**Background**

Crews who supply mountain huts, masts and building sites need to lift loads that are too heavy for a person and too small for a helicopter. They need a heavy-lift folding quadcopter that travels in a van, carries cargo on a sling and flies again after a quick battery change. We expect to build 100 a year.

**Goals**

- Carry 50 kg of slung cargo.
- Hover with that load for 0.3 h (18 minutes), on no more than 15 kW from the batteries.
- Weigh no more than 60 kg ready to fly, with batteries and without cargo.
- Fold into a space 1.2 m square and 1.1 m high, to pass the van's door and stand under its shelf.
- One person unfolds it, folds it and changes its batteries without tools. Nothing lifted in a battery change weighs more than 20 kg.
- Once locked open, an arm must not fold by itself, in flight or on the ground.

**Constraints**

- Electrical system of 51.8 V nominal, to suit the crews' lithium chargers.
- Rotor speed of 2,450 rpm at most, for noise.
- Outdoor work in rain and dust: IP65, from -10 to +40 °C.
- Landings at a sink rate of up to 1 m/s, also when one side touches first.
- Build cost of no more than 12,000 euros without batteries, at the stated volume. Money tied up in tooling must stay small, because the volume is low.

Processes and suppliers are open.

## Design

### What 50 kg on a sling asks of the rotors

I expect 59.5 kg ready to fly, of which 27 kg is batteries, and reckon with the 60 kg allowed. Take-off mass is then 110 kg, or 1,079 N, and each rotor hovers at 270 N.

The 15 kW limit sets the rotor size. With 1.40 m rotors the air leaves each disc at √(270 / (2 × 1.225 × 1.55)) = 8.4 m/s, so the ideal power is 1,079 × 8.4 = 9.1 kW. At an overall efficiency of 65 % that is 14.0 kW. Two packs of 17 kg would bring the aircraft to 66.5 kg and hover to 15.3 kW, over the limit.

Thrust grows with speed squared. From an estimated 1,760 rpm in hover to 2,450 rpm it reaches about 1.9 times the weight. I design for 213 kg in all, or 523 N per arm.

### Main choices

| Choice | Taken | Alternative | Why it loses |
|---|---|---|---|
| Rotor diameter | 1.40 m | 1.2 m | 10.6 kW ideal, 16.4 kW from the batteries |
| | | 1.6 m | arms about 140 mm longer; folded, they have only 76 mm to the ground |
| Arm fold | down, pin under the tube | up | pods would stand 1.44 m high against 1.1 m |
| | | sideways, upright pin | the latch would share the pull of the lift |
| Batteries | two of 13.5 kg | one of 27 kg | over the 20 kg limit |
| Body | aluminium sheet and castings | moulded carbon | lighter, but needs lay-up moulds for 100 a year |

The last row is decided by cost, and it is paid for in mass.

### A hinge that lift holds shut

The rotor stands 578 mm outboard of the hinge pin, so full thrust gives 523 × 0.578 = 302 N m. The pin lies 30 mm below the tube's axis. Lift therefore presses the upper faces of the joint together, and the pin takes the pull: 302 / 0.053 = 5.7 kN. In double shear on 8 mm that is 57 MPa. Tongues with 45° flanks take twist and side load off the pin.

The latch only has to hold the arm's weight and the rebound of a landing. An arm of about 4.4 kg with its centre 0.5 m out gives 22 N m, or 340 N at the latch eye, 65 mm above the pin. The rod is set to push with 1.2 kN, 3.5 times as much. What a landing at 1 m/s adds is still to be worked out, and rod, lever and pins checked for it before release. Shut, the lever lies 2.8° past dead centre, so that push holds it on its stop. A spring clip on the rod is the second hold.

The carbon tube, 46 × 1.5, sees 523 × 0.508 = 266 N m where it leaves the hinge. With a section modulus of 2,260 mm³ that is 118 MPa. Its 54 mm seat is bonded as well as riveted and pinched, because a pinch alone would pry at a 1.5 mm wall.

### One set of bolts for arm, body and leg

Two 2.5 mm plates hold the four hollow arm roots between them. At the bolts' centre an arm's moment is 523 × 0.865 = 452 N m. The plates' mid-planes are 50.5 mm apart, so each plate takes 9.0 kN.

Each M6 × 65 root bolt passes roof, root and floor and ends in the leg socket below. Cargo and packs thus hang on the legs, directly under the arm roots. Three shear webs tie the plates together at the nose and both sides, for landings on one side. The tail stays open for the battery leads.

The sling goes round a waisted spool between two beams, which lie on the two cross tubes. At 1.9 times the weight, cargo and box bend each 25 × 1.5 tube with about 47 N m, or 76 MPa.

The folded arms set the height of the legs: the pods end 76 mm above the ground.

### Motor against rotor

| | Needed | Available |
|---|---|---|
| Hover torque | 3.5 kW × 0.88 / 184 rad/s = 16.7 N m | 19 N m rated |
| Full thrust | about 32 N m | 38 N m peak |
| Current at peak torque | 38 / 0.174 = 218 A | 240 A controller |

The motor drives the hub directly, so there is no gearbox to seal or lubricate. Two 6003 bearings, 34 mm apart, carry the shaft. Vanes under the closed bell pump air through the windings.

At 2,450 rpm a 270 g blade, with its centre of mass about 0.28 m out, pulls 5.0 kN on its pivot. An upper and a lower hub plate share that pull.

### Two packs, one bus

Hover draws 14,000 / 51.8 = 270 A. Each pack of 52 Ah can give 330 A lastingly and its plug 300 A, so one pack can still carry the hover while the aircraft lands, down to 14,000 / 300 = 46.7 V. If its voltage sags further, the plug carries more than its lasting rating; how long it bears that is to be settled with its maker and tested. On one pack, the flight controller limits each speed controller to 120 A.

The packs stand in a slotted box under the body and slide out at the back on polyethylene runners. The door hangs on four studs by keyholes, and a spring plunger locks it.

Two copper plates in the body's middle join packs and arms. Plus takes M6 and minus M5, so a minus lug cannot go over a plus screw. Two power leads and one signal lead run inside each root, hinge and tube, with slack for the fold. Nylon rings line both mouths of the hinge. Poles are swapped on the nose arms, so that the leads' fields largely cancel at the compass.

### Materials and processes at 100 a year

| Pieces | Material | Process, and what it asks |
|---|---|---|
| Floor and roof plates, box floor | 7075-T6 | laser-cut flat; no bends |
| Other box panels | 6061-T6, 1.5 mm | laser-cut flat |
| Arm roots | A356 | sand-cast round one core; 1.5° draft, milled seats |
| Brace tees | A356 | investment-cast; seats bored |
| Hinge halves, latch lever, hub plates | 7075-T6 | milled |
| Motor clamp, controller housing, leg sockets, box clamps | 6061-T6 | milled |
| Motor base, bell, shaft | 6061, 7075, 420 stainless | turned; base and bell also milled, the shaft ground |
| Controller cradle and saddle, lamp holder | PA6-GF30 | injection-moulded; draft |
| Skid tees, pod guards, cable guides | PA12 | sintered; no tooling |
| Hood | ASA, 2 mm | vacuum-formed; 3° draft, one-sided tool |
| Feet | EPDM | moulded |

Blades and tubes are bought in carbon. Motor windings, magnet rings, controllers, packs, radio and flight controller are bought too.

### Assembly and service

The landing gear comes first, then the cargo beams and the box. The body is built aside and bolted on the leg sockets. Battery leads come up through a floor window with their lugs on, and a split frame closes round them. Arms are built complete, pinned to the hinges and bolted to the bus. The rotors' directions are tested from a bench supply before the blades go on, and the packs go in last.

To replace an arm, the hood comes off, the lugs are unbolted, the signal lead is unplugged and the upper half of the root's glued rubber bulkhead is peeled off. The hinge pin and the latch's eye pin then come out. Tube and moving hinge half are replaced together, since they are bonded.

### Check against the brief

| Target | Verdict |
|---|---|
| 50 kg cargo | to be tested; thrust estimated at 1.9 times take-off weight |
| 15 kW in hover | to be tested; 14.0 kW calculated |
| 0.3 h hover | to be tested; needs 4.2 of 5.4 kWh |
| 60 kg ready to fly | missed: 31 + 1.5 kg of leads + 27 kg of packs = 59.5 kg calculated, 60.1 kg with dampers |
| 1.2 m square, 1.1 m high | met: about 1.00 m square, 0.90 m high |
| No tools, one person | met by layout: levers, folding blades, keyhole door; hand forces to be tested |
| 20 kg per lift | met: 13.5 kg |
| Arm stays open | met by layout in flight and at rest: lift shuts the joint, the lever is past dead centre, a clip holds the rod; not yet shown for a landing, whose load on the latch is missing |
| 51.8 V | met |
| 2,450 rpm | to be tested; a full pack could drive an unloaded motor faster, so each speed controller is set to cap it |
| IP65, -10 to +40 °C | to be tested |
| 1 m/s landing, one side first | to be tested |
| 12,000 euros | not costed; flat sheet, sand castings, sintered parts and a one-sided hood tool serve it |
| Little money in tooling | not costed; moulds for cradle, saddle, lamp holder and feet, the casting tools and the hood tool must be priced before release |

Weak spots, and what must change before release:

- If one rotor fails, the aircraft is lost. The manual therefore keeps everybody off the ground it could fall on while the rotors turn, and has cargo hooked on and off only when they stand still.
- The fold stop bears a hanging arm but not a dropped one (4.4 kg through 0.5 m, 22 J). After a drop, the manual has knuckle and pin inspected. A damper at each hinge must take up those 22 J, so that a released arm sinks slowly and neither strains the hinge nor hits anyone. This need is missed. Still to be worked out are a damper that gives up to 22 N m as the arm sinks but lets it rise freely, its anchors on both sides of the hinge, and its room with the arm open and folded.
- The weight has nothing to spare. Two packs of 13.5 kg, about 1.5 kg of leads and 31 kg of all else make 59.5 kg, and 0.6 kg of dampers brings that to 60.1 kg. The packs must come down to 12.5 kg and 48 Ah each but keep their current ratings. They then still hold 5.0 kWh for the 4.2 needed, and the aircraft weighs 58.1 kg with dampers, which leaves 1.9 kg for errors in my estimate. Weight, power and time are still to be tested.

To the buyer: the model that follows still has packs of 13.5 kg and no dampers, so it isn't ready for release.

design.py (build123d, millimetres) builds the pieces and their assembly, and ends with product, the parts list, where each made piece names the folder of its shop programs. Its other words: bodies: what moves as one, the first standing still; joins: how the copies of a body hold; joints: a tree, each at 0 in the pose drawn; stops: copies that meet at the end of a range; loops: pins that close a linkage; cables: drawn only; order: each copy with the way it comes from, and how far; show: about six seconds of the product at work; bends: pressed aside as the other moves; carries: the load of its use; yearly: how many are made in a year; spec: the ratings, loads, sizes and flows of such a product; drives: what moves each axis; tools: tool points with their payload; balances: it walks, flies, swims or balances; tolerances: datums, sizes and fits that matter, by piece. Part 1 of 4:

FILE: design.py
"""Heavy-lift X quadcopter: four fold-down arms with toggle latches, direct-drive folding propellers, battery box and skids.
The nose points to -x. Arm pieces have x outward along the arm and z = 0 on the tube's axis."""
import functools
import math

from build123d import *


def sin(a):
    return math.sin(math.radians(a))


def cos(a):
    return math.cos(math.radians(a))


def tan(a):
    return math.tan(math.radians(a))


# ---------------------------------------------------------------- layout
ARM_Z, ARM_ANGLES = 758, (45, 135, 225, 315)
ROOT_R, HINGE_R, MOTOR_R = 185, 480, 1050  # seat of the root, face of the hinge and rotor axis, from the centre
SENSES = (-1, 1, -1, 1)  # seen from above, 1 is anticlockwise; neighbours turn against each other
CLEAR = {2.5: 2.9, 3: 3.4, 4: 4.5, 5: 5.5, 6: 6.6, 8: 8.4}  # clearance holes
TAPPED = {2.5: 0.45, 3: 0.5, 4: 0.7, 5: 0.8, 6: 1.0, 8: 1.25}  # pitches
LEAD_IN, TIGHT, SLIP = 0.4, 0.02, 0.025  # chamfer of a mouth; how far under size the seat of a solid pin or bearing is cut; play of a spigot, on its radius

# ---------------------------------------------------------------- hood
HOOD_Z, HOOD_DRAFT, HOOD_WALL, HOOD_EDGE = 729, 3, 2, 5
HOOD_PLAN = [(244, 80), (130, 194), (112, 194), (86, 174)]  # one quarter of the rim
ARCH_X, ARCH_TOP, ARCH_R = 18, 881, 385  # the back, an arc from nose to tail
FLANK_AT, FLANK_SLOPE, FLANK_R = (-10, 95, 881), 41, 1450
WEDGE_RIDGE = [(-32, 878), (-122, 899), (-190, 889), (-225, 790), (-10, 790), (-10, 800)]
WEDGE_SIDE = [(-32, 85, 878), (-190, 19, 889), (-220, 32, 803)]
TAIL_DIP_FLOOR = [(72, 877), (118, 855), (185, 843)]
TAIL_DIP_SIDE = [(72, 35, 877), (118, 24, 855), (185, 76, 843)]
SIDE_DIP = [[(-70, 132, 837), (70, 129, 837), (0, 174, 807)], [(-70, 132, 837), (70, 129, 837), (0, 116, 862)],
            [(-66, 132, 837), (-80, 120, 858), (-102, 174, 807)], [(62, 129, 837), (78, 116, 860), (104, 174, 807)]]
FLUTE_R, FLUTE = 20, [(-245, 48, -2), (-170, 67, 4), (-55, 93, -1)]  # x, y and depth of the flute beside the wedge
NOTCH_PLAY, GASKET_W, GASKET_T, GASKET_X = 2, 3.3, 5, 39  # a foam gasket in each notch is squeezed by a good third
BLOCK_W, BLOCK_D, BLOCK_H, BLOCK_HOLE, INSERT_D, INSERT_DEPTH = 30, 18, 12, 11, 5, 9  # blocks glued in the skirt, with heat-set inserts
BLOCK_SHIFT = 15  # the side blocks stand toward the nose, so that the hood goes on one way only
BLOCK_AT = [(0, HOOD_PLAN[0][0], 0), (90, HOOD_PLAN[3][1], BLOCK_SHIFT), (180, HOOD_PLAN[0][0], 0), (270, HOOD_PLAN[3][1], -BLOCK_SHIFT)]
SEAL_INSET, SEAL_T, SEAL_PROUD = 1.1, 4, 0.5  # foam seal between floor plate and skirt, squeezed by a good quarter
VENT_HOLE, VENT_D, VENT_T = 6, 14, 0.3  # a membrane in the floor lets the barometer breathe

# ---------------------------------------------------------------- body: two plates with the four roots between them
PLATE_T, ROOT_W, ROOT_H, ROOT_WALL, ROOT_DRAFT = 2.5, 76, 48, 3.5, 1.5
FLOOR_Z, ROOF_Z = ARM_Z - ROOT_H / 2, ARM_Z + ROOT_H / 2 + PLATE_T  # upper faces of the plates
BELLY_Z = FLOOR_Z - PLATE_T
FLOOR_INSET, ROOF_INSET, ROOF_X, ROOF_Y, ACCESS_D = 5.1, 6.6, 215, 150, 12
ROOF_WINDOWS = [(-168, 0, 64, 80), (0, -58, 172, 56), (0, 58, 172, 56)]  # x, y, length, width; the lugs are bolted through the side windows
BOLT_PITCH, BOSS_D, ROOT_DOWEL_D, ROOT_DOWEL_L = 58, 13, 6, 55  # the dowels are coiled spring pins, which grip in holes that are drilled piece by piece
ROOT_DOWEL_BORE, SEALANT_DEPTH, SEALANT_CAP = 3, 10, (7.8, 1.4)  # sealant fills the foot of each hollow dowel and caps it under the belly
ROOT_BACK, COLLAR_X, COLLAR_T, COLLAR_STEP = -40, 45.5, 10.5, 3
ROOT_ROWS = [(52, 76, 48, 5), (75, 74, 48, 6), (98, 69.5, 48, 9), (121, 63, 47.5, 13), (144, 56, 47, 18), (167, 50.5, 47, 21),
             (190, 47.5, 47, 22.4), (208, 47, 47, 22.5), (226, 47, 47, 22.5)]  # x, width, height, corner radius
ROOT_WALLS = [ROOT_WALL] * 5 + [4.5, 6]  # the wall thickens toward the neck
SPIGOT_D, SPIGOT_L, SPIGOT_BORE, SPIGOT_BLEND_R = 46, 48, 34, 8
BULKHEAD_T, ARM_LEAD_Y, SIGNAL_LEAD_Y, ARM_LEAD_D, SIGNAL_LEAD_D, LEAD_GRIP = 3, 4, 12, 7, 4, 0.9
POST_D, POST_THREAD = 8, 12
POSTS = [(-112, 0), (112, 0)]
WEB_L, WEB_T, WEB_AT, WEB_ANGLES = 156, 8, 140, (0, 90, 180)  # webs stand between the roots at both sides and the nose; the tail is open for the packs' leads
WEB_SCREW_X, WEB_WINDOWS = (-72, -46, 46, 72), [(21, 32), (59, 20)]  # each window's distance from the middle, and its diameter

# ---------------------------------------------------------------- power and avionics under the hood
PLUS, MINUS = 1, -1  # each pole has a copper plate; their outlines mirror each other
BUS_T, BUS_D, BUS_BORE, BUS_TAB_W, BUS_EAR_W, BUS_EAR_R, BUS_EARS, BUS_FOOT_X = 2.5, 90, 44, 18, 9, 54, (78, 168, 258), 56
BUS_LIFT, BUS_SCREW = {PLUS: 20, MINUS: 15}, {PLUS: 6, MINUS: 5}  # a minus lug doesn't go over a plus screw
CLINCH, CLINCH_SHANK = {5: (6.4, 8.7, 2), 6: (8.7, 11, 4)}, 0.9  # hole, diameter and height of a self-clinching nut
INSULATOR_W, INSULATOR_BORE, INSULATOR_T, STANDOFF_THREAD = 94, 40, 2, 6.5
ARM_LUG_AT, PACK_LUG_X, PACK_LEAD_Y = (72, 11), 76, (14, -36)  # of the plus pole
PLUS_SIDES = (1, -1, -1, 1)  # the nose arms have plus on the other side: at the compass, their field cancels that of the other leads
ARM_LUG, PACK_LUG = (13, 2, 9, 28), (17, 3, 12, 34)  # width and thickness of the palm, diameter and reach of the barrel
FEED_R, FEED_REACH = 66, 12.5  # two ears of each plate run on, and each feeds one converter through an upright lug; that of the plus pole holds a fuse
FEED_LUG = {PLUS: (12, 1.5, 11, 42), MINUS: (10, 1, 5, 16)}  # width and thickness of the palm, diameter and height of the barrel
PDB_L, PDB_W, PDB_CORNER, PDB_T, PDB_HOLE_D, PDB_Z = 140, 76, 4, 2, 3.2, ROOF_Z + BUS_LIFT[MINUS]
PDB_HOLES = [(x, y) for x in (-47, 47) for y in (-16, 16)]
ARM_SOCKET, END_SOCKET_X, END_SOCKET_Y, SOCKET_H = (33, 31), 62, 22, 10
FC_SIZE, DAMPER_D, DAMPER_H = (84, 44, 24), 14, 5
DAMPERS = [(x, y) for x in (-32, 32) for y in (-14, 14)]
MODULE_SIZE, MODULE_EAR, MODULE_HOLE_Y, CONVERTER_Y, RADIO_X = (46, 64, 18), 2.5, 37, 122, 170
FEED_PLUG, FEED_SPIGOT, FEED_PLUG_X, FEED_PITCH = (10, 16, 12), (7, 13, 8), -14, 6  # each converter's input, on its top
ANTENNAS = [(-190, 0), (190, -80)]  # under the belly, before and behind the box, so that the pilot has one in sight from every side
ANTENNA_D, ANTENNA_TIP_D, ANTENNA_L, ANTENNA_STUD, ANTENNA_WINDOW = 16, 10, 30, 9, 22
JACK_D, JACK_PITCH, JACK_L, JACK_GRIP, JACK_Y, JACK_Z, COAX_PLUG_L, COAX_D = 6.35, 0.7, 7, 4, -8, 9, 14, 3  # SMA, 1/4-36
COAX_CLIPS, COAX_CLIP = (-100, -20, 60), (12, 12, 7)
GNSS_D, GNSS_H, GNSS_EAR, GNSS_X, MAST_Y, MAST_L = 60, 17, 3, -125, 36, 78  # two masts set the compass's heading, and lift it into the wedge, away from the leads
PLUG_X, LEAD_X, PACK_LEAD_D = 135, 195, 10  # the S between plug and floor gives the slack to pull the plug
DATA_Y, DATA_LEAD_D = 25, 3
ENTRY_WINDOW, ENTRY_FRAME, ENTRY_SCREW = (46, 86), (58, 122, 15), (16, 51.5)  # the packs' harnesses pass the floor with lugs and plugs on; a split frame then closes round them
ENTRY_SCREWS = [(LEAD_X + sx * ENTRY_SCREW[0], sy * ENTRY_SCREW[1]) for sx in (-1, 1) for sy in (-1, 1)]

# ---------------------------------------------------------------- arm hinge, from its joint face
TUBE_D, TUBE_WALL, SLEEVE_D, SEAT_PLAY, HINGE_BORE, BLEND_R, BORE_EDGE = 46, 1.5, 51, 0.15, 40, 5.5, 1
FIXED_L, MOVING_L, TUBE_STOP = 69, 62, 8
FOLD_AT, KNUCKLE_R, KEEL_W, FORK_W, FORK_GAP, FORK_BACK, FORK_FOOT, FOLD_STOP = (-8, -30), 8, 18, 36, 20.2, -25, -41, 8.5
PIN_D, PIN_L, BUSH_D, BUSH_L, BUSH_FLANGE_D, BUSH_FLANGE_T, BUSH_BORE, BUSH_PLAY = 8, 35, 10, 9, 14, 1, 8.02, 0.03
LUG_Z, LUG_L, PINCH_Z, PINCH_SEAT, PINCH_BORE, SLIT_W = -33, 26, -28.5, 7, 7.6, 1.5
FIXED_PINCH, MOVING_PINCH, FIXED_PIN, MOVING_PIN, CROSS_PIN_D = (-62, -50), (43, 55), -47, 44, 4
RIVET_HOLE = 4.1  # ISO 15983, for a blind rivet of 4
CROSS_PIN_L, LEG_PIN_L, EYE_PIN_L, WASHER_D, WASHER_T = 55, 35, 14, 12, 1.6
GUIDE_BORE, GUIDE_L, GUIDE_NOSE, GUIDE_PLAY = 32, 7.5, 3, 0.2  # a nylon ring lines the mouth of each half
TONGUE_H, TONGUE_W, TONGUE_Y, TONGUE_PLAY, NOTCH_DEPTH = 3, 16, 22, 0.15, 3.3  # on each side a tongue with flanks of 45 degrees enters the fixed half
RIB_Z, KNUCKLE_END, KNUCKLE_Z, SPIGOT_SEAT_L = -SLEEVE_D / 2 - 0.5, 16, -29, SPIGOT_L
SAW_D, SAW_Z, SLIT_L, MOVING_SLIT_L = 63, -52, 20, 16  # the slit runs out on the radius of its saw
LEVER_AT, EYE_AT, TRUNNION_AT = (-13, 35), (-1, 35), (67.5, 31)  # shut, the lever is 2.8 degrees past dead centre: the rod's push holds it on its stop
EAR_W, EAR_R, EAR_BACK, EAR_FRONT, EYE_R, EYE_W, EYE_SLOT_Z, LATCH_PIN_D = 15, 5.5, -25, 23, 6.5, 6, 27.5, 5
LEVER_W, LEVER_GAP, LEVER_TAB_W, LEVER_TAB_X, LEVER_STEP_X, LEVER_FLOOR, LEVER_WINDOW = 22, 15.4, 15, 85, 24, 38.5, (60, 80)
LEVER_RELIEF = (-6, 42.5)  # end and floor of the room in which the rod is threaded into the trunnion
LEVER_PROFILE = [(-19.5, 29, 5.5), (-19.5, 45.5, 2), (73, 41.3, 8), (84, 33, 5), (95, 34, 1.4), (95, 31, 1.4), (82.5, 29.8, 3.5), (77.5, 31.5, 3.2),
                 (74.5, 23.5, 4), (62.5, 23.5, 4), (58, 34, 4), (14, 35.5, 6), (3, 29, 6)]  # x, z, corner radius
EAR_Z, EYE_GAP, LEVER_HOLE = 28.5, EYE_W + 0.2, LATCH_PIN_D + 0.05
TRUNNION_D, TRUNNION_FLAT, TRUNNION_FLAT_L, TRUNNION_HOLE, TRUNNION_PLAY, ROD_L, ROD_NUT_L = 11, 3.7, 11, 5.2, 0.05, 80, 15
CATCH_X, CATCH_Z, CATCH_L, CATCH_T, CREST_W, CREST_END = 40, EYE_SLOT_Z, 10, 0.4, 6, 46  # the safety catch stands on a crest of the moving half
ROD_SLOPE = math.degrees(math.atan2(EYE_AT[1] - TRUNNION_AT[1], TRUNNION_AT[0] - EYE_AT[0]))

# ---------------------------------------------------------------- pod, from the rotor axis
CLAMP_X, CLAMP_L, CLAMP_D, CLAMP_TOP_W, CLAMP_TOP_T, CLAMP_EAR_R, CLAMP_BLEND_R = 32, 104, 52, 54, 7, 7, 6.5
CLAMP_PINCH, CLAMP_SEAM_X, CLAMP_SEAM_Z = (-44, -26, 26, 44), 18, 14  # two cross cuts let each end of the sleeve close by itself
NOSE_L, NOSE_FLAT, NOSE_SCREW_X = 7, 25.7, 55.5  # a ring beyond the tube's end stops the tube and holds the lamp
MOTOR_Z, GUARD_SCREW_Y, GUARD_THREAD = 36, -4.9, 6
CLAMP_PAD_W, CLAMP_WEB_W, CLAMP_STEP = 18, 42, 4  # the motor stands on an H of pads, and draws its air in beside them
CLAMP_CUP_D, CLAMP_CUP_DEPTH = 32, 1.5  # the web of the H shuts the bore of the lower bearing, round the retainer's screw
TUBE_END, TUBE_BORE = CLAMP_L / 2, TUBE_D - 2 * TUBE_WALL
TUBE_L = MOTOR_R + TUBE_END - HINGE_R - TUBE_STOP
LEAD_SLOT_X, LEAD_SLOT_L, LEAD_SLOT_W, CRADLE_SLOT = -178, 46, 20, (44, 18)  # way from the tube up into the speed controller
ESC_BACK, ESC_FRONT, ESC_W, ESC_Z, ESC_TOP, ESC_WALL, ESC_ROOF, FIN_TOP = -215, -84, 52, 26, 56, 2.5, 3, 64
ESC_CAP, ESC_CAP_EDGE, ESC_BEVEL, ESC_TABS, TAB_Y, TAB_R, TAB_T = (-200, -160), 1, 4, (-185, -128), 29.5, 3.6, 8
FIN_L, FIN_GAP, FIN_ROWS, FIN_COLUMNS, FIN_LOW = 2.6, 3, 13, 6, 60
POWER_STAGE, STAGE_X, STAGE_PLAY, STAGE_PAD = (92, 42, 26), -162, 0.25, (88, 38, 1.25)  # the potted driver, and the pad that takes its heat to the roof
PHASE_Z, PHASE_TOP, PHASE_PITCH, PHASE_WAY, PHASE_GATE = 41, 45, 6, 20, 30  # the phase leads, and their notches in motor and housing
BULLET_PITCH, BULLET_D, BULLET_L, BULLET_PIN, BULLET_SEAL = 11, 9, 16, (6, 8), (8, 4)  # their plugs, with a sealing nose behind the pin
STAGE_PLUG_X, STAGE_PLUG, STAGE_SPIGOT, STAGE_PITCH = -182, (17, 32, 10), (13, 26, 10), 10  # the arm's leads plug into the stage from below
LAMP_PLUG_X, LAMP_PLUG, LAMP_SPIGOT = -161, (7, 7, 10), (4, 5, 6)  # and so does the lamp
DRAFT, SHUT_OFF, NYLON_WALL = 1, 3, 2.5  # of the mouldings
CRADLE_Z, NECK_W, NECK_END, NECK_RIDGE, CRADLE_RIBS = 18, 60, -53, -71, (-205, -150, -128, -106)
SADDLE_WALL, SADDLE_FLANGE_Z, SADDLE_GAP, SADDLE_FOOT, SADDLE_KEEL = 3, 13, 0.5, (-170, -130), -29
SADDLE_SLOTS, SADDLE_SLOT_W, SADDLE_SLOT_TOP = (-157, -141), 5, 8
SADDLE_WAIST_L, SADDLE_WAIST_W = 46, 55  # the flange is cut back between its four ears
GUARD_BACK, GUARD_FRONT, GUARD_W, GUARD_T, GUARD_RIM = -60, 56, 60, 3, 7
GUARD_SLOTS, GUARD_SLOT_L, GUARD_SLOT_W, GUARD_SLOT_Z = (-38, -4, 30), 24, 3.4, 2.8
HOLDER_D, HOLDER_T, HOLDER_SEAT_D, HOLDER_SEAT_L, HOLDER_SPIGOT_L, HOLDER_HOLE = CLAMP_D, 3, 47, 4, 12, 3.2
LENS_D, LENS_L, LENS_WALL, LENS_EDGE, LAMP_D, LAMP_T = CLAMP_D, 12, 2.5, 6, 44, 1.6
LENS_DIMPLE_D, LENS_RING_R, LENS_FLUTE_END, LENS_FLUTES, LENS_GROOVE_W, LENS_GROOVE_DEPTH = 10, 14, 18.5, 16, 2, 0.6
LAMP_SCREW_Y, LAMP_HOLE_D, LAMP_PILOT_D, LAMP_PILOT_L, LAMP_BOSS_W = 17, 2.5, 1.8, 5.5, 5.4  # the board is screwed to two bosses
LAMP_LEAD_D, LAMP_LEAD_X = 1.5, 2.1  # two silicone wires fill their holes in the holder's floor

# ---------------------------------------------------------------- motor, from its underside
MOTOR_D, BASE_FOOT_D, BASE_RIM_D, BASE_CONE, BASE_T = 128, 104, 124, 8, 9.5
STATOR_BORE, STATOR_D, STATOR_Z, STATOR_H, SLOTS, POLES, AIR_GAP = 76, 114, 17, 30, 36, 42, 0.8
SHOULDER_D, COLUMN_D, COLUMN_TOP, LIP_D = 80, 42, 52, 31
AIRWAY_R, AIRWAY_W, AIRWAY_SPAN, VENT_R, VENT_W, VENT_SPAN, VENTS = 28, 12.4, 52, 55.5, 5.4, 9, 18
PLENUM_D, PLENUM_DEPTH, VANES, VANE_R, VANE_T = 74, 4, 10, (24, 43), 2.5  # a ring joins the airways' inlets; vanes under the bell pump the air through the windings
KEY_D, KEY_L = 4, 8
BEARING_BORE, BEARING_D, BEARING_W, BEARING_Z = 17, 35, 10, (6, 40)
CLIP_D, CLIP_T, WAVE_T = 37, 1.5, 1
RING_BORE, RING_Z, RING_TOP, RING_LUGS, RING_LUG_D, RING_DOT_D, RING_DOT_Z = 123, 11, 51, 6, 5, 3, 45
BELL_UNDER, BELL_TOP, BELL_SPIGOT, BELL_ROOM_D, BELL_EDGE, BOSS_TOP, BELL_BOSS_D = 54, 58, 3, 118, 1.5, 68, 52
BELL_HUB_D, BELL_NOSE_D, BELL_NOSE_H = 28, 22, 1
SHAFT_SEAT_D, SHAFT_TAPER, SHAFT_HEAD_D, SHAFT_HEAD_T, SHAFT_THREAD = 17.5, 1.5, 25, 3.5, 16
SPACER_D, SPACER_BORE, SPACER_L, RETAINER_D, RETAINER_T = 21, BEARING_BORE + 0.2, BEARING_Z[1] - BEARING_Z[0] - BEARING_W, 22, 3

# ---------------------------------------------------------------- propeller
HUB_W, HUB_T, HUB_GAP, HUB_HOLE, HUB_PILOT, HUB_SCREW, PILLAR_D, PIVOT_R, PIVOT_HOLE, HUB_EDGE = 42, 7, 14, 12, 4, 12.7, 10, 47, 8.05, 1
HUB_SCREWS = [(x, y) for x in (-HUB_SCREW, HUB_SCREW) for y in (-HUB_SCREW, HUB_SCREW)]
HUB_RECESS, HUB_RECESS_D, CAP_D, CAP_T, BLADE_SLEEVE_D, SHIM_D, SHIM_T, BLADE_ROOT_D = 5, 9, 34, 4, 12, 38, 0.5, 38
PIVOT_SLEEVE, PIVOT_L, PIVOT_SPOT_D, BLADE_PLAY = (BLADE_SLEEVE_D - 0.06, HUB_GAP), 30, 13, 0.2
O_RING_BORE, O_RING_CORD, O_GROOVE_W, O_GROOVE_DEPTH = 28, 2, 2.5, 1.4  # squeezed by a fifth, it presses the friction washers on the blade with about 190 N
BLADE_T, FOIL_POINTS, BLADE_HOLE_X, BLADE_HOLE_D = HUB_GAP - 2 * SHIM_T - BLADE_PLAY, 4, 27, 4
BLADE_ROWS = [(8, 16, 16, 12, 0, 0, 0), (16, 17, 17, 12, 0, 0, 0), (24, 19, 19, 11.5, 0, 0, 0.1), (38, 22, 23, 11, 5, -0.5, 0.4), (56, 26, 29, 10.5, 12, -1.5, 0.8),
              (78, 29, 37, 10, 19, -3, 1), (100, 31, 44, 10, 22, -4, 1), (120, 31, 46, 9.5, 22.5, -4, 1), (155, 31, 45, 9, 21.5, -3.5, 1), (205, 32, 42, 8.2, 20, -3, 1),
              (275, 32, 37, 7.2, 17.5, -2, 1), (355, 31, 32, 6.2, 15, -1.5, 1), (435, 30, 26, 5.2, 13, -1.5, 1), (505, 28, 22, 4.4, 12, -2, 1), (555, 26, 19, 3.8, 11, -2.5, 1),
              (590, 21, 18, 3.3, 10.5, -3, 1), (625, 15, 18, 2.8, 10, -3.5, 1), (655, 9, 18, 2.2, 10, -4, 1)]
# from the pivot: span, leading and trailing edge, thickness, blade angle, height, share of the aerofoil in the section

# ---------------------------------------------------------------- landing gear
LEG_D, SKID_D, GEAR_WALL, SPLAY, SKID_L, BRACE_Z = 28, 25, 1.5, 20, 648, 400
FOOT_D, FOOT_L, FOOT_GRIP, FOOT_GROOVE_W, FOOT_GROOVE_DEPTH = 48, 80, 0.4, 3.5, 3
LEG_X, SKID_Z = ROOT_R * cos(45), FOOT_D / 2
BRACE_S, SKID_S = (BELLY_Z - BRACE_Z) / cos(SPLAY), (BELLY_Z - SKID_Z) / cos(SPLAY)  # along the leg
BRACE_Y, SKID_Y = LEG_X + BRACE_S * sin(SPLAY), LEG_X + SKID_S * sin(SPLAY)
LEG_TOP, LEG_STOP, BRACE_STOP = 16, 15, 23
LEG_L, BRACE_L = SKID_S - LEG_TOP - LEG_STOP, 2 * (BRACE_Y - BRACE_STOP)
SOCKET_D, SOCKET_T, SOCKET_LOBE_R, SOCKET_PLINTH_R, SOCKET_PLINTH_L, SOCKET_STEP, SOCKET_L = 34, 12, 8, 18, 32, 29, 66
SOCKET_WAIST_R, SOCKET_WAISTS = 21, [(31, -31), (39, 30)]
SOCKET_BOLT_R, SOCKET_LUG, SOCKET_LUG_W, SOCKET_PIN, SOCKET_RELIEF = BOLT_PITCH * cos(45), 25, 14, 40, (8, 1.5)
SOCKET_PINCH, SOCKET_PINCH_AT, SOCKET_SEAT = (46, 59), 20.5, 5  # two screws, along the leg and off its axis; the seat of their heads, from the slit
SOCKET_SAW, SOCKET_SAW_AT = 32, 43.5  # the last place of the saw's centre, along the leg and off its axis: the slit runs nearly the whole depth of the seat
TEE_WALL, TEE_PLAY, TEE_SLIT, TEE_EAR_D, TEE_EAR_L, TEE_SPOT_D = 2.6, 0.2, 1.5, 8, 10, 7
SKID_TEE_L, SKID_TEE_H, SKID_TEE_EARS = 54, 53, [(x, z) for x in (-21, 21) for z in (19.5, 49)]
BRACE_TEE_UP, BRACE_TEE_DOWN, BRACE_TEE_L, BRACE_TEE_EARS = 40, 34, 62, [(-57, 19.5), (-57, -19.5), (-30, 21), (-15, -20.5)]
TEE_LEG_PINS, TEE_TUBE_PINS, TUBE_PIN_L = (-28, 22), (35, 52), 32  # from the tee's middle; packs and cargo hang on these pins

# ---------------------------------------------------------------- battery box
BOX_W, BOX_H, BOX_Z, BOX_FLOOR_T, PANEL_T, CORNER_W = 316, 182, 418, 2, 1.5, 10
WALL_H, CORNER_AT = BOX_H - BOX_FLOOR_T - PANEL_T, BOX_W / 2 - PANEL_T - CORNER_W / 2
SEAM = 0.3  # round each wall
END_SCREW_Z, SIDE_SCREW_Z, BOX_THREAD = 70, 62, 8  # from the walls' middle
END_SLOT, END_SLOT_PITCH, END_SLOT_W = ((21, 20), (46, 63)), 42, 14
SIDE_SLOT_X, SIDE_SLOT_W, SIDE_SLOT_ROW = (41, 83, 125), 13, (8, 64)
CHEVRON_X, CHEVRON_W, CHEVRON_ROW = (-130, -78, -26, 26), 20, (18, 125)
LID_SLOTS = [((-126, 121), (-99, 94)), ((-91, 122), (-78, 109)), ((-128, 82), (-115, 69)), ((80, 38), (98, 20))]
STRAP_SLOT = (PLUG_X, 69, 4, 36)
DIVIDER_TABS, DIVIDER_TAB_L, DIVIDER_PITCH, DIVIDER_WINDOW = (-70, 70), 30, (98, 78), (82, 62, 10)
BOX_CLAMP_Y, BOX_CLAMP_T, BOX_CLAMP_D, BOX_CLAMP_SCREW = 128, 8, 31, 17
BEAM_T, BEAM_DEPTH, BEAM_Y, BEAM_SCREW_X = 6, 48, 27, 85  # two beams carry the slung load on the cross tubes
SPOOL_D, SPOOL_WAIST_D, SPOOL_WAIST_L, SPOOL_L, SPOOL_DROP = 24, 16, 40, 2 * BEAM_Y - BEAM_T, 33  # the sling goes round a spool between them
DOOR_PLAY, DOOR_LIFT, STUD_D, STUD_HEAD_D, STUD_HEAD_T, STUD_THREAD = 0.5, 8, 4, 7, 1.8, 4.5  # the door hangs on four studs, by keyholes
PLUNGER_HOLE, PLUNGER_KNURL, PLUNGER_PIN_D, PLUNGER_REACH, PLUNGER_STROKE, PLUNGER_L = 8, 0.1, 5, 6.5, 7, 11  # a spring plunger keeps it from lifting
PACK_SIZE, PACK_Y, PACK_EDGE, PACK_PLAY = (306, 140, 170), 73, 5, 3  # the packs have 3 of play between their runners and 5.5 under the lid, to tilt and to swell
GRIP_SIZE, GRIP_BAR_D = (38, 100, 60), 14  # a recess in the back of each, with its handle
RUNNER_L, RUNNER_W, RUNNER_H, RUNNER_T, RUNNER_WALL, RUNNER_RAMP = 290, 16, 10, 3, 2.2, 30  # polyethylene angles on which they slide
RUNNER_SCREW_X, RUNNER_SCREW_Y, RUNNER_SINK_D, RUNNER_HEAD_D = 100, 8, 8, 6.72
PACK_X, PACK_Z = BOX_W / 2 - PANEL_T + DOOR_PLAY - PACK_SIZE[0] / 2, BOX_Z + BOX_FLOOR_T + RUNNER_T
PLUG_SIZE, PLUG_SPIGOT, PLUG_Y, PLUG_PITCH = (20, 38, 24), (16, 34, 14), 26, 22  # the packs' plugs
PLUG_WINDOW, PLUG_WINDOW_AT = (30, 43), (PLUG_X - 3, PLUG_Y + 1)  # a plug has more room, forward and outward, than its pack can take
FRONT_PAD, FRONT_PADS = (26, 10, 10), [(x, y) for x in (-124, 124) for y in (-75.5, 75.5)]  # squeezed by a quarter, they press the packs against the door
RAMP_X, RAMP_L, RAMP_W, RAMP_ANGLE, LID_PAD_Y = -144, 25, 20, 45, 55  # at the end of its slide each pack runs under one foam pad and past another
LID_PAD_H, SIDE_PAD_H = 8, 16  # squeezed by 2.5, they keep it down and against its inner runner


# ================================================================ helpers
def rounded(corners):
    """A polygon from (x, y, corner radius)."""
    with BuildSketch() as shape:
        Polygon(*[c[:2] for c in corners], align=None)
        for x, y, radius in corners:
            fillet(shape.vertices().sort_by_distance((x, y, 0))[0], radius)
    return shape.sketch


def turned(profile):
    """A solid of revolution about z from (radius, z)."""
    with BuildPart() as part:
        with BuildSketch(Plane.XZ):
            Polygon(*profile, align=None)
        revolve(axis=Axis.Z)
    return part.part


def ring(outer, inner, height, edge=0.0):
    """A ring that stands on z = 0, its outer edges broken."""
    with BuildPart() as part:
        Cylinder(outer / 2, height, align=UP)
        if edge:
            chamfer(part.edges().filter_by(GeomType.CIRCLE), edge)
        Cylinder(inner / 2, height, align=UP, mode=Mode.SUBTRACT)
    return part.part


def rod(d, start, end):
    """A cylinder between two points."""
    way = Vector(end) - Vector(start)
    return Solid.make_cylinder(d / 2, way.length, Plane(start, z_dir=way))


def brick(x, y, z):
    """A box between two values on each axis."""
    return Solid.make_box(x[1] - x[0], y[1] - y[0], z[1] - z[0], Plane((x[0], y[0], z[0])))


def mouth(d, at, inward, size=LEAD_IN):
    """The lead-in chamfer of a bore."""
    return Solid.make_cone(d / 2 + size, d / 2, size, Plane(at, z_dir=inward))


def blind(size, at, inward, depth):
    """A blind tapped hole: the thread, and the core hole that runs on to the drill's point."""
    core, full = (size - TAPPED[size]) / 2, depth + 3 * TAPPED[size]
    shape = turned([(0, 0), (size / 2, 0), (size / 2, depth), (core, depth), (core, full), (0, full + core * tan(20))])
    return Plane(at, z_dir=inward) * shape


def keeled(d, keels, blend=BLEND_R):
    """The section of a sleeve with keels (width, reach), blended into it."""
    with BuildSketch() as section:
        Circle(d / 2)
        for width, reach in keels:
            with Locations((0, reach / 2)):
                Rectangle(width, abs(reach))
        roots = [v for v in section.vertices() if abs(math.hypot(v.X, v.Y) - d / 2) < 0.01 and abs(v.Y) > 1]
        fillet(roots, blend)
    return section.sketch


def pinch_holes(places):
    """Holes of M4 screws across a slit lug: spot face and clearance on +y, thread on -y."""
    return [hole for x in places for hole in (rod(4, (x, -KEEL_W, PINCH_Z), (x, 0, PINCH_Z)), rod(CLEAR[4], (x, 0, PINCH_Z), (x, KEEL_W, PINCH_Z)),
                                              rod(PINCH_BORE, (x, PINCH_SEAT, PINCH_Z), (x, SLEEVE_D, PINCH_Z)))]


def across(d, x, z=0):
    """A hole along y."""
    return rod(d, (x, -SLEEVE_D, z), (x, SLEEVE_D, z))


UP = (Align.CENTER, Align.CENTER, Align.MIN)
CUT = Mode.SUBTRACT


# ================================================================ hood
def plan(inset):
    """The rim of the hood, drawn in by inset."""
    half = HOOD_PLAN + [(-x, y) for x, y in HOOD_PLAN[::-1]]
    with BuildSketch() as outline:
        Polygon(*half, *[(x, -y) for x, y in half[::-1]], align=None)
        if inset:
            offset(amount=-inset, kind=Kind.INTERSECTION)
    return outline.sketch


def crystal(facets, inside, inset):
    """The convex body round a point, between planes through three points each."""
    with BuildPart() as body:
        with Locations(inside):
            Box(600, 600, 600)
        for a, b, c in ([Vector(p) for p in facet] for facet in facets):
            normal = (b - a).cross(c - a).normalized()
            normal *= -1 if normal.dot(Vector(inside) - a) > 0 else 1
            split(bisect_by=Plane(a - normal * inset, z_dir=normal), keep=Keep.BOTTOM)
    return body.part


def facets(ridge, side):
    """Facets across the hood along a ridge line (x, z), and one on each side."""
    return [[(a[0], 0, a[1]), (b[0], 0, b[1]), (b[0], 1, b[1])] for a, b in zip(ridge, ridge[1:])] + [side, [(x, -y, z) for x, y, z in side]]


def flute(inset):
    centre = Vector(ARCH_X, 0, ARCH_TOP - ARCH_R)
    path = Edge.make_three_point_arc(*[centre + Vector(x - ARCH_X, 0, math.sqrt(ARCH_R ** 2 - (x - ARCH_X) ** 2)).normalized() * (ARCH_R + FLUTE_R - depth) + Vector(0, y, 0)
                                       for x, y, depth in FLUTE])
    return Solid.sweep(Face(Wire.make_circle(FLUTE_R + inset, Plane(path @ 0, x_dir=path.normal(), z_dir=path % 0))), path)


@functools.cache
def hood_body(inset):
    """The hood as a solid: its skin at inset 0, its forming tool at the wall's thickness."""
    with BuildPart() as body:
        loft([Pos(0, 0, HOOD_Z + rise) * plan(inset + rise * tan(HOOD_DRAFT)) for rise in (0, 175)], ruled=True)
        with BuildSketch(Plane.XZ):
            with Locations((ARCH_X, ARCH_TOP - ARCH_R)):
                Circle(ARCH_R - inset)
        extrude(amount=250, both=True, mode=Mode.INTERSECT)
        for s in (1, -1):
            with BuildSketch(Plane((FLANK_AT[0], s * FLANK_AT[1], FLANK_AT[2]), (s, 0, 0), (0, -s * cos(FLANK_SLOPE), sin(FLANK_SLOPE)))):
                with Locations((0, -FLANK_R)):
                    Circle(FLANK_R - inset)
            extrude(amount=500, both=True, mode=Mode.INTERSECT)
        add(crystal(facets(TAIL_DIP_FLOOR, TAIL_DIP_SIDE), (150, 0, 900), -inset), mode=CUT)
        for hollow in (crystal(SIDE_DIP, (0, 170, 850), -inset), flute(inset)):
            add([hollow, hollow.mirror(Plane.XZ)], mode=CUT)
        add(crystal(facets(WEDGE_RIDGE, WEDGE_SIDE), (-120, 0, 850), inset))
        edges = [e for e in body.edges() if e.bounding_box().max.Z > HOOD_Z + 1]
        fillet(edges, HOOD_EDGE - inset / 2)
    return body.part


def make_hood():
    """Vacuum-formed cover, notched for the four roots."""
    with BuildPart() as hood:
        add(hood_body(0))
        add(hood_body(HOOD_WALL), mode=CUT)
        with PolarLocations(ROOT_R + COLLAR_X - 5, 4, ARM_ANGLES[0]), Locations((0, 0, HOOD_Z)):
            Box(20, ROOT_W + 2 * NOTCH_PLAY, 2 * (ARM_Z + ROOT_H / 2 + NOTCH_PLAY - HOOD_Z), mode=CUT)
    return hood.part


def make_hood_block():
    """Takes a screw from under the floor plate; x = 0 is the skirt"""
    with BuildPart() as block:
        with BuildSketch(Plane.XZ):
            Polygon((0, 0), (-BLOCK_H * tan(HOOD_DRAFT), BLOCK_H), (-BLOCK_D, BLOCK_H), (-BLOCK_D, 0), align=None)
        extrude(amount=BLOCK_W / 2, both=True)
        add(rod(INSERT_D, (-BLOCK_HOLE, 0, 0), (-BLOCK_HOLE, 0, INSERT_DEPTH)), mode=CUT)
    return block.part


def block_places():
    skirt = HOOD_WALL + (FLOOR_Z - HOOD_Z) * tan(HOOD_DRAFT)
    return [Rot(0, 0, angle) * Pos(rim - skirt, shift, FLOOR_Z) for angle, rim, shift in BLOCK_AT]


def outline(inset):
    with BuildSketch() as shape:
        add(plan(inset))
        fillet(shape.vertices(), 4)
    return shape.sketch


def make_root_gasket():
    """Lies over the root behind its collar, and stands on the hood's seal"""
    with BuildPart() as gasket:
        with BuildSketch():
            half, top = ROOT_W / 2 + GASKET_W, ROOT_H / 2 + GASKET_W
            add(rounded([(-half, -ROOT_H / 2, 0.5), (half, -ROOT_H / 2, 0.5), (half, top, GASKET_W), (-half, top, GASKET_W)]))
            add(Plane.YZ.to_local_coords(root_section(0, *ROOT_ROWS[0][1:])), mode=CUT)
            with Locations((0, -ROOT_H / 2)):
                Rectangle(ROOT_W - ROOT_ROWS[0][3], ROOT_H, mode=CUT)
        extrude(amount=GASKET_T)
    return gasket.part


def make_root_bulkhead():
    """Two of these shut the root against rain from the open hinge; the upper one goes in after the arm's three leads, and grips them"""
    with BuildPart() as bulkhead:
        with BuildSketch():
            RectangleRounded(ROOT_W - 1.5, ROOT_H - 0.5, ROOT_ROWS[0][3])
            split(bisect_by=Plane.XZ, keep=Keep.BOTTOM)
            for y, d in ((-ARM_LEAD_Y, ARM_LEAD_D), (ARM_LEAD_Y, ARM_LEAD_D), (SIGNAL_LEAD_Y, SIGNAL_LEAD_D)):
                with Locations((y, 0)):
                    Circle(LEAD_GRIP * d / 2, mode=CUT)
        extrude(amount=BULKHEAD_T)
    return bulkhead.part


def make_root_dowel():
    return ring(ROOT_DOWEL_D, ROOT_DOWEL_BORE, ROOT_DOWEL_L, 2 * LEAD_IN)


def make_dowel_seal():
    """Neutral-cure silicone, from the belly's face: it shuts the bore and the seam of a coiled pin against water"""
    (cap_d, cap_t), foot = SEALANT_CAP, DOWEL_Z - BELLY_Z
    with BuildPart() as seal:
        with BuildSketch():
            Circle(cap_d / 2)
        extrude(amount=-cap_t)
        chamfer(seal.faces().sort_by(Axis.Z)[0].edges(), LEAD_IN)
        with Locations((0, 0, foot)):
            add(make_root_dowel(), mode=CUT)
            Cylinder(ROOT_DOWEL_BORE / 2, SEALANT_DEPTH, align=UP)
    return seal.part


def make_hood_seal():
    with BuildPart() as seal:
        extrude(outline(SEAL_INSET), SEAL_T)
        extrude(outline(FLOOR_INSET), SEAL_T, mode=CUT)
    return seal.part


# ================================================================ body
ROOT_BOLTS = [(x, y) for x in (-BOLT_PITCH / 2, BOLT_PITCH / 2) for y in (-BOLT_PITCH / 2, BOLT_PITCH / 2)]
ROOT_DOWELS = [(0, -BOLT_PITCH / 2), (0, BOLT_PITCH / 2)]
PLATE_DOWELS = [((ROOT_R + x) * cos(a) - y * sin(a), (ROOT_R + x) * sin(a) + y * cos(a)) for a in ARM_ANGLES for x, y in ROOT_DOWELS]
CONVERTERS = [Pos(0, s * CONVERTER_Y, ROOF_Z) * Rot(0, 0, s * 90) for s in (1, -1)]
RADIO = Pos(RADIO_X, 0, ROOF_Z)
ROOF_TAPS = [tuple((place * Pos(0, s * MODULE_HOLE_Y)).position)[:2] for place in (*CONVERTERS, RADIO) for s in (-1, 1)]
MASTS = [(GNSS_X, -MAST_Y), (GNSS_X, MAST_Y)]
WEBS = [Rot(0, 0, angle) * Pos(0, WEB_AT + WEB_T / 2, ARM_Z) * Rot(90, 0, 0) for angle in WEB_ANGLES]
WEB_SCREWS = [tuple((place * Pos(x, 0, WEB_T / 2)).position)[:2] for place in WEBS for x in WEB_SCREW_X]
BUS_FEET = {pole: [(BUS_EAR_R * cos(a), pole * BUS_EAR_R * sin(a)) for a in BUS_EARS] + [(BUS_FOOT_X, pole * PACK_LEAD_Y[0])] for pole in (PLUS, MINUS)}
ARM_LUGS = {pole: [Rot(0, 0, angle) * Pos(ARM_LUG_AT[0], pole * side * ARM_LUG_AT[1]) for angle, side in zip(ARM_ANGLES, PLUS_SIDES)] for pole in (PLUS, MINUS)}
PACK_LUGS = {pole: [Pos(PACK_LUG_X, pole * y) for y in PACK_LEAD_Y] for pole in (PLUS, MINUS)}
FEED_LUGS = {pole: [Rot(0, 0, pole * a) * Pos(FEED_R, 0) for a in BUS_EARS[::2]][::pole] for pole in (PLUS, MINUS)}


def plate_holes(screws, standoffs, *others):
    """The holes of the roots, of M4 and M3 screws, and others as (places, diameter)."""
    with BuildSketch() as holes:
        with PolarLocations(ROOT_R, 4, ARM_ANGLES[0]), Locations(*ROOT_BOLTS):
            Circle(CLEAR[6] / 2)
        for places, d in ((PLATE_DOWELS, ROOT_DOWEL_D), (screws, CLEAR[4]), (standoffs, CLEAR[3]), *others):
            with Locations(*places):
                Circle(d / 2)
    return holes.sketch


def make_floor_plate():
    with BuildPart() as plate:
        with BuildSketch():
            add(outline(FLOOR_INSET))
            add(plate_holes(POSTS + WEB_SCREWS + ENTRY_SCREWS, BUS_FEET[PLUS] + BUS_FEET[MINUS], (ANTENNAS, CLEAR[8])), mode=CUT)
            with Locations(*[(place * Pos(-BLOCK_HOLE, 0, -FLOOR_Z)).position for place in block_places()]):
                Circle(CLEAR[4] / 2, mode=CUT)
            with Locations((LEAD_X, 0)):
                RectangleRounded(*ENTRY_WINDOW, 5, mode=CUT)
            Circle(VENT_HOLE / 2, mode=CUT)
        extrude(amount=PLATE_T)
    return plate.part


def make_roof_plate():
    with BuildPart() as plate:
        with BuildSketch():
            add(outline(ROOF_INSET))
            Rectangle(2 * ROOF_X, 2 * ROOF_X, mode=Mode.INTERSECT)
            with Locations((0, ROOF_Y + 30), (0, -ROOF_Y - 30)):
                RectangleRounded(4 * BLOCK_W, 60, 10, mode=CUT)
            for x, y, length, width in ROOF_WINDOWS:
                with Locations((x, y)):
                    RectangleRounded(length, width, 12, mode=CUT)
            add(plate_holes(POSTS + WEB_SCREWS + MASTS, PDB_HOLES, (ROOF_TAPS, 2.5), (ANTENNAS[1:], ANTENNA_WINDOW)), mode=CUT)
            with Locations(PACK_LUGS[PLUS][0], PACK_LUGS[MINUS][0]):
                Circle(ACCESS_D / 2, mode=CUT)  # the screws of the packs' inner lugs go in through these
        extrude(amount=PLATE_T)
    return plate.part


def root_section(x, width, height, radius):
    """A rounded section that leans in from the parting at z = 0."""
    w, h = width / 2, height / 2
    top = w - h * tan(ROOT_DRAFT)
    with BuildSketch(Plane.YZ.offset(x)) as section:
        Polygon((w, 0), (top, h), (-top, h), (-w, 0), (-top, -h), (top, -h), align=None)
        fillet([v for v in section.vertices() if abs(v.Y) > 1], radius)
    return section.sketch

def drafted(sketch, height):
    """A sketch on the parting, drawn up and down."""
    return extrude(sketch, height / 2, both=True, taper=ROOT_DRAFT, mode=Mode.PRIVATE)


NECK_X = ROOT_ROWS[-1][0]
ROOT_END = NECK_X + SPIGOT_L


@functools.cache
def root_skin():
    with BuildPart() as skin:
        loft([root_section(*row) for row in ROOT_ROWS])
        extrude(root_section(ROOT_BACK, *ROOT_ROWS[0][1:]), COLLAR_X + 2 - ROOT_BACK, dir=(1, 0, 0))
        with BuildPart() as collar:
            with BuildSketch() as foot:
                with Locations((COLLAR_X + COLLAR_T / 2, 0)):
                    Rectangle(COLLAR_T, ROOT_W + 2 * COLLAR_STEP)
            extrude(amount=ROOT_H / 2 + COLLAR_STEP, both=True, taper=ROOT_DRAFT)
            fillet([e for e in collar.edges().filter_by(Axis.X) if abs(e.center().Z) > 1], 6)
    return skin.part


@functools.cache
def root_core(prints=1.0):
    """The room in the root: a cable way between the bosses of four bolts and two dowels"""
    rows = [(x, w - 2 * wall, h - 2 * wall, max(r - wall, 3)) for (x, w, h, r), wall in zip(ROOT_ROWS, ROOT_WALLS)]
    rows += [(row[0], SPIGOT_BORE, SPIGOT_BORE, SPIGOT_BORE / 2 - 0.6) for row in ROOT_ROWS[len(ROOT_WALLS):]]
    with BuildPart() as core:
        loft([root_section(*row) for row in rows])
        extrude(root_section(*rows[0]), rows[0][0] - ROOT_BACK + prints, dir=(-1, 0, 0))
        extrude(root_section(*rows[-1]), SPIGOT_L + prints, dir=(1, 0, 0))
        with BuildSketch():
            with Locations(*[(x, y + math.copysign(BOSS_D / 2, y)) for x, y in ROOT_BOLTS + ROOT_DOWELS]):
                SlotCenterToCenter(BOSS_D, BOSS_D, rotation=90)
        extrude(amount=ROOT_H, both=True, mode=CUT)
    return core.part


def make_arm_root():
    with BuildPart() as root:
        add(root_skin())
        extrude(root_section(*ROOT_ROWS[-1]), SPIGOT_L, dir=(1, 0, 0))
        with BuildSketch():
            with Locations((NECK_X + SPIGOT_L, SPIGOT_D / 2 + SPIGOT_BLEND_R)):
                SlotCenterToCenter(2 * SPIGOT_L, 2 * SPIGOT_BLEND_R)
        revolve(axis=Axis.X, mode=CUT)
        chamfer(root.faces().sort_by(Axis.X)[-1].edges(), LEAD_IN)
        add(root_core(), mode=CUT)
        for places, d in ((ROOT_BOLTS, CLEAR[6]), (ROOT_DOWELS, ROOT_DOWEL_D)):
            with Locations(*places):
                Cylinder(d / 2, 2 * ROOT_H, mode=CUT)
        add(across(RIVET_HOLE, HINGE_R - ROOT_R + FIXED_PIN), mode=CUT)
    return root.part


def pillar(length):
    with BuildPart() as part:
        Cylinder(POST_D / 2, length, align=UP)
        add([blind(4, (0, 0, 0), (0, 0, 1), POST_THREAD), blind(4, (0, 0, length), (0, 0, -1), POST_THREAD)], mode=CUT)
    return part.part


def make_post():
    """Keeps the plates apart"""
    return pillar(ROOT_H)


def web_plate(height):
    with BuildPart() as plate:
        with BuildSketch():
            Rectangle(WEB_L, height)
            for x, d in WEB_WINDOWS:
                with Locations((-x, 0), (x, 0)):
                    Circle(d / 2, mode=CUT)
        extrude(amount=WEB_T)
    return plate.part


def make_shear_web():
    """Screwed to both plates, it carries the shear from root to root when the aircraft lands on its heels, its toes or one skid"""
    with BuildPart() as web:
        add(web_plate(ROOT_H))
        add([blind(4, (x, s * ROOT_H / 2, WEB_T / 2), (0, -s, 0), POST_THREAD) for x in WEB_SCREW_X for s in (-1, 1)], mode=CUT)
    return web.part


def make_mast():
    """Two of these carry the satellite receiver"""
    return pillar(MAST_L)


# ================================================================ power and avionics
def bus_plate(pole):
    """A ring with a tab for each arm and each pack, ears for its standoffs, and a pad for each converter"""
    lugs, feeds = ARM_LUGS[pole] + PACK_LUGS[pole], FEED_LUGS[pole]
    with BuildPart() as plate:
        with BuildSketch():
            Circle(BUS_D / 2)
            with Locations(*lugs), Locations((-BUS_D / 4, 0)):
                SlotCenterToCenter(BUS_D / 2, BUS_TAB_W)
            for x, y in BUS_FEET[pole][:len(BUS_EARS)]:
                add(slot_between((x / 2, y / 2), (x, y), BUS_EAR_W))
            with Locations(*feeds):
                Circle(BUS_TAB_W / 2)
                Rectangle(FEED_R - BUS_EAR_R, BUS_EAR_W, align=(Align.MAX, Align.CENTER))
            Circle(BUS_BORE / 2, mode=CUT)
            for places, d in ((lugs + feeds, CLINCH[BUS_SCREW[pole]][0]), (BUS_FEET[pole], CLEAR[3])):
                with Locations(*places):
                    Circle(d / 2, mode=CUT)
        extrude(amount=BUS_T)
    return plate.part


def make_plus_bus():
    return bus_plate(PLUS)


def make_minus_bus():
    return bus_plate(MINUS)


def make_bus_insulator():
    """Lies between the two plates wherever they overlap"""
    with BuildPart() as insulator:
        with BuildSketch():
            RectangleRounded(INSULATOR_W, INSULATOR_W, 6)
            Circle(INSULATOR_BORE / 2, mode=CUT)
        extrude(amount=INSULATOR_T)
    return insulator.part


def make_distribution_board():
    """Carries the flight controller, and shares out low voltage and signals"""
    with BuildPart() as board:
        with BuildSketch() as shape:
            Rectangle(PDB_L, PDB_W)
            chamfer(shape.vertices(), PDB_CORNER)
            with Locations(*PDB_HOLES):
                Circle(PDB_HOLE_D / 2, mode=CUT)
        extrude(amount=PDB_T)
    return board.part


# ================================================================ arm hinge and latch
def slit(start, end, z=SAW_Z):
    """A saw cut through the pinch lug, between two places of the saw's centre."""
    with BuildPart() as cut:
        with BuildSketch(Plane.XZ):
            with Locations(((start + end) / 2, z)):
                SlotCenterToCenter(abs(end - start), SAW_D)
        extrude(amount=SLIT_W / 2, both=True)
    return cut.part


def hull(circles):
    """The outline round circles (x, y, radius), given anticlockwise."""
    with BuildSketch() as shape:
        corners = []
        for (x, y, r), (u, v, q) in zip(circles, circles[1:] + circles[:1]):
            side = math.degrees(math.atan2(v - y, u - x) - math.acos((r - q) / math.hypot(u - x, v - y)))
            corners += [(x + r * cos(side), y + r * sin(side))] + [(u + q * cos(side), v + q * sin(side))] * bool(q)
        Polygon(*corners, align=None)
        for x, y, r in circles:
            if r:
                with Locations((x, y)):
                    Circle(r)
    return shape.sketch


def profiled(section, x, profile):
    """What lies within both a section along x and a side view."""
    with BuildPart() as part:
        extrude(Plane.YZ.offset(x[0]) * section, x[1] - x[0])
        extrude(Plane.XZ * profile, SLEEVE_D, both=True, mode=Mode.INTERSECT)
    return part.part


def wedge(width, height):
    """A bar along y with flanks of 45 degrees, which stands on x = 0 and points to -x."""
    with BuildPart() as bar:
        with BuildSketch(Plane.XZ):
            Trapezoid(width, height, 45, rotation=90, align=(Align.CENTER, Align.MIN))
        extrude(amount=SLEEVE_D, both=True)
    return bar.part


def tongues():
    """They take the arm's twist and side load off the hinge pin."""
    with BuildPart() as pair:
        add(wedge(TONGUE_W, TONGUE_H))
        add(rod(SLEEVE_D, (0, 0, 0), (-TONGUE_H, 0, 0)), mode=Mode.INTERSECT)
        Box(TONGUE_W, 2 * TONGUE_Y, TONGUE_W, mode=CUT)
    return pair.part


FIXED_EAR = [(EAR_BACK, 0, 0), (LEVER_AT[0] + EAR_R, 0, 0), (*LEVER_AT, EAR_R), (EAR_BACK, 29, 0)]
FORK_EAR = [(FORK_BACK, 0, 0), (FORK_BACK, FOLD_AT[1], 0), (FOLD_AT[0] - FOLD_STOP - 4, FORK_FOOT, 0), (FOLD_AT[0] - FOLD_STOP + 2, FORK_FOOT, 0), (*FOLD_AT, KNUCKLE_R), (0, 0, 0)]


def make_fixed_half():
    """Clamps on the root's spigot; carries the fork of the hinge below and the lever's ear above."""
    with BuildPart() as half:
        extrude(Plane.YZ * keeled(SLEEVE_D, [(KEEL_W, LUG_Z)]), -FIXED_L)
        add(brick((LUG_L - FIXED_L, 0), (-KEEL_W, KEEL_W), (LUG_Z, RIB_Z)), mode=CUT)
        add(profiled(keeled(SLEEVE_D, [(FORK_W, FORK_FOOT)]), (FORK_BACK, 0), hull(FORK_EAR)))
        add(profiled(keeled(SLEEVE_D, [(EAR_W, LEVER_AT[1] + EAR_R)]), (EAR_BACK, LEVER_AT[0] + EAR_R), hull(FIXED_EAR)))
        add(brick((FOLD_AT[0] - FOLD_STOP, 0), (-FORK_GAP / 2, FORK_GAP / 2), (-SLEEVE_D, 0)), mode=CUT)
        add([rod(HINGE_BORE, (-FIXED_L, 0, 0), (0, 0, 0)), rod(SPIGOT_D + SEAT_PLAY, (-FIXED_L, 0, 0), (SPIGOT_SEAT_L - FIXED_L, 0, 0)),
             mouth(SPIGOT_D + SEAT_PLAY, (-FIXED_L, 0, 0), (1, 0, 0)), mouth(HINGE_BORE, (0, 0, 0), (-1, 0, 0), BORE_EDGE)], mode=CUT)
        add([slit(-FIXED_L, SLIT_L - FIXED_L), wedge(TONGUE_W + 2 * TONGUE_PLAY, NOTCH_DEPTH)], mode=CUT)
        add([across(PIN_D, *FOLD_AT), across(LATCH_PIN_D - TIGHT, *LEVER_AT), across(RIVET_HOLE, FIXED_PIN), *pinch_holes(FIXED_PINCH)], mode=CUT)
    return half.part


HEEL_Z = FOLD_AT[1] - FOLD_STOP  # this flat meets the back of the fork when the arm hangs
KNUCKLE = [(*FOLD_AT, KNUCKLE_R), (-3, HEEL_Z, 0), (4, HEEL_Z, 0), (KNUCKLE_END, KNUCKLE_Z, 0), (KNUCKLE_END, FOLD_AT[1] + KNUCKLE_R, 0)]
MOVING_EAR = [(EYE_AT[0] - EYE_R, 31, 0), (-5, EAR_Z, 0), (EAR_FRONT, EAR_Z, 0), (*EYE_AT, EYE_R)]


def make_moving_half():
    """Carries the knuckle below and the fork of the latch rod above. The arm tube is bonded in its seat with toughened epoxy, and riveted and pinched."""
    with BuildPart() as half:
        extrude(Plane.YZ * keeled(SLEEVE_D, [(KEEL_W, LUG_Z)]), MOVING_L)
        add(brick((KNUCKLE_END, MOVING_L - LUG_L), (-KEEL_W, KEEL_W), (LUG_Z, RIB_Z)), mode=CUT)
        add(brick((0, KNUCKLE_END), (-KEEL_W, KEEL_W), (LUG_Z, KNUCKLE_Z)), mode=CUT)
        extrude(Plane.XZ * hull(KNUCKLE), KEEL_W / 2, both=True)
        extrude(Plane.YZ * keeled(SLEEVE_D, [(EAR_W, EAR_Z)]), EAR_FRONT)
        extrude(Plane.XZ * hull(MOVING_EAR), EAR_W / 2, both=True)
        extrude(Plane.YZ.offset(EAR_FRONT) * hull([(0, 0, SLEEVE_D / 2), (CREST_W / 2, CATCH_Z, 0), (-CREST_W / 2, CATCH_Z, 0)]), CREST_END - EAR_FRONT, dir=(1, 0, 0))
        add(brick((-KEEL_W, 0), (-EAR_W, EAR_W), (0, EAR_Z)), mode=CUT)
        add(tongues())
        add(brick((-KEEL_W, MOVING_L), (-EYE_GAP / 2, EYE_GAP / 2), (EYE_SLOT_Z, SLEEVE_D)), mode=CUT)
        add([rod(HINGE_BORE, (0, 0, 0), (MOVING_L, 0, 0)), rod(TUBE_D + SEAT_PLAY, (TUBE_STOP, 0, 0), (MOVING_L, 0, 0)),
             mouth(TUBE_D + SEAT_PLAY, (MOVING_L, 0, 0), (-1, 0, 0)), mouth(HINGE_BORE, (0, 0, 0), (1, 0, 0), BORE_EDGE)], mode=CUT)
        add(rod(3, (CATCH_X, 0, 0), (CATCH_X, 0, CATCH_Z)), mode=CUT)
        add(slit(MOVING_L - MOVING_SLIT_L, MOVING_L), mode=CUT)
        add([across(BUSH_D, *FOLD_AT), across(LATCH_PIN_D - TIGHT, *EYE_AT), across(RIVET_HOLE, MOVING_PIN), *pinch_holes(MOVING_PINCH)], mode=CUT)
    return half.part


BUSH_R = (BUSH_D - BUSH_PLAY) / 2
BUSH_OUTSIDE = [(BUSH_R - LEAD_IN, BUSH_FLANGE_T - BUSH_L), (BUSH_R, BUSH_FLANGE_T - BUSH_L + LEAD_IN), (BUSH_R, 0), (BUSH_FLANGE_D / 2, 0)]


def make_hinge_bush():
    """Bonded in the knuckle, which it leaves free of stress; the bond keeps water from between the two metals"""
    return turned([*BUSH_OUTSIDE, (BUSH_FLANGE_D / 2, BUSH_FLANGE_T), (BUSH_BORE / 2, BUSH_FLANGE_T), (BUSH_BORE / 2, BUSH_FLANGE_T - BUSH_L)])


def make_cable_guide():
    """Seats in the chamfer of a hinge half; the leads bend and slide over its round nose"""
    r = (HINGE_BORE - GUIDE_PLAY) / 2
    with BuildPart() as guide:
        with BuildSketch(Plane.XZ) as section:
            Polygon((GUIDE_BORE / 2, GUIDE_PLAY), (r + BORE_EDGE - GUIDE_PLAY, GUIDE_PLAY), (r, BORE_EDGE), (r, GUIDE_L - LEAD_IN), (r - LEAD_IN, GUIDE_L), (GUIDE_BORE / 2, GUIDE_L), align=None)
            fillet(section.vertices().group_by(Axis.X)[0], GUIDE_NOSE)
        revolve(axis=Axis.Z)
    return guide.part


LEVER_CHANNEL = [(LEVER_WINDOW[1], LEVER_FLOOR), (LEVER_STEP_X, EYE_AT[1] + EYE_R), LEVER_RELIEF]  # end and floor of each step


def make_latch_lever():
    """A channel over both ears; shut, its web lies on the moving half's ear. The eye pin goes in through its cheek.
    With the arm folded, the long rod nut stands clear of the cheeks for a spanner, and a socket reaches the lock nut through the window."""
    with BuildPart() as lever:
        extrude(Plane.XZ * rounded(LEVER_PROFILE), LEVER_W / 2, both=True)
        with Locations(*[(LEVER_TAB_X + 20, s * (LEVER_TAB_W / 2 + 10), 0) for s in (-1, 1)]):
            Box(40, 20, SLEEVE_D, align=UP, mode=CUT)
        for end, floor in LEVER_CHANNEL:
            with BuildSketch():
                with Locations((end - 60, 0)):
                    RectangleRounded(120, LEVER_GAP, 3.5)
            extrude(amount=floor, mode=CUT)
        add([across(LEVER_HOLE, *LEVER_AT), across(CLEAR[5], *EYE_AT), across(TRUNNION_D, *TRUNNION_AT)], mode=CUT)
        with BuildSketch():
            with Locations((sum(LEVER_WINDOW) / 2, 0)):
                RectangleRounded(LEVER_WINDOW[1] - LEVER_WINDOW[0], LEVER_GAP, 3.5)
        extrude(amount=SLEEVE_D, mode=CUT)
    return lever.part


def make_trunnion():
    """Turns in the lever. The rod passes through it between two nuts, which set its push to about 1.2 kN."""
    with BuildPart() as trunnion:
        Cylinder((TRUNNION_D - TRUNNION_PLAY) / 2, LEVER_W)
        chamfer(trunnion.edges().filter_by(GeomType.CIRCLE), LEAD_IN)
        with Locations(*[(s * (TRUNNION_FLAT + TRUNNION_D / 2), 0) for s in (-1, 1)]):
            Box(TRUNNION_D, TRUNNION_D, TRUNNION_FLAT_L, mode=CUT)
        add(rod(TRUNNION_HOLE, (-TRUNNION_D, 0, 0), (TRUNNION_D, 0, 0)), mode=CUT)
    return trunnion.part


TUBE_X = HINGE_R + TUBE_STOP
TUBE_RIVET, TUBE_PINS = HINGE_R + MOVING_PIN - TUBE_X, [MOTOR_R - CLAMP_X - TUBE_X, MOTOR_R + CLAMP_X - TUBE_X]
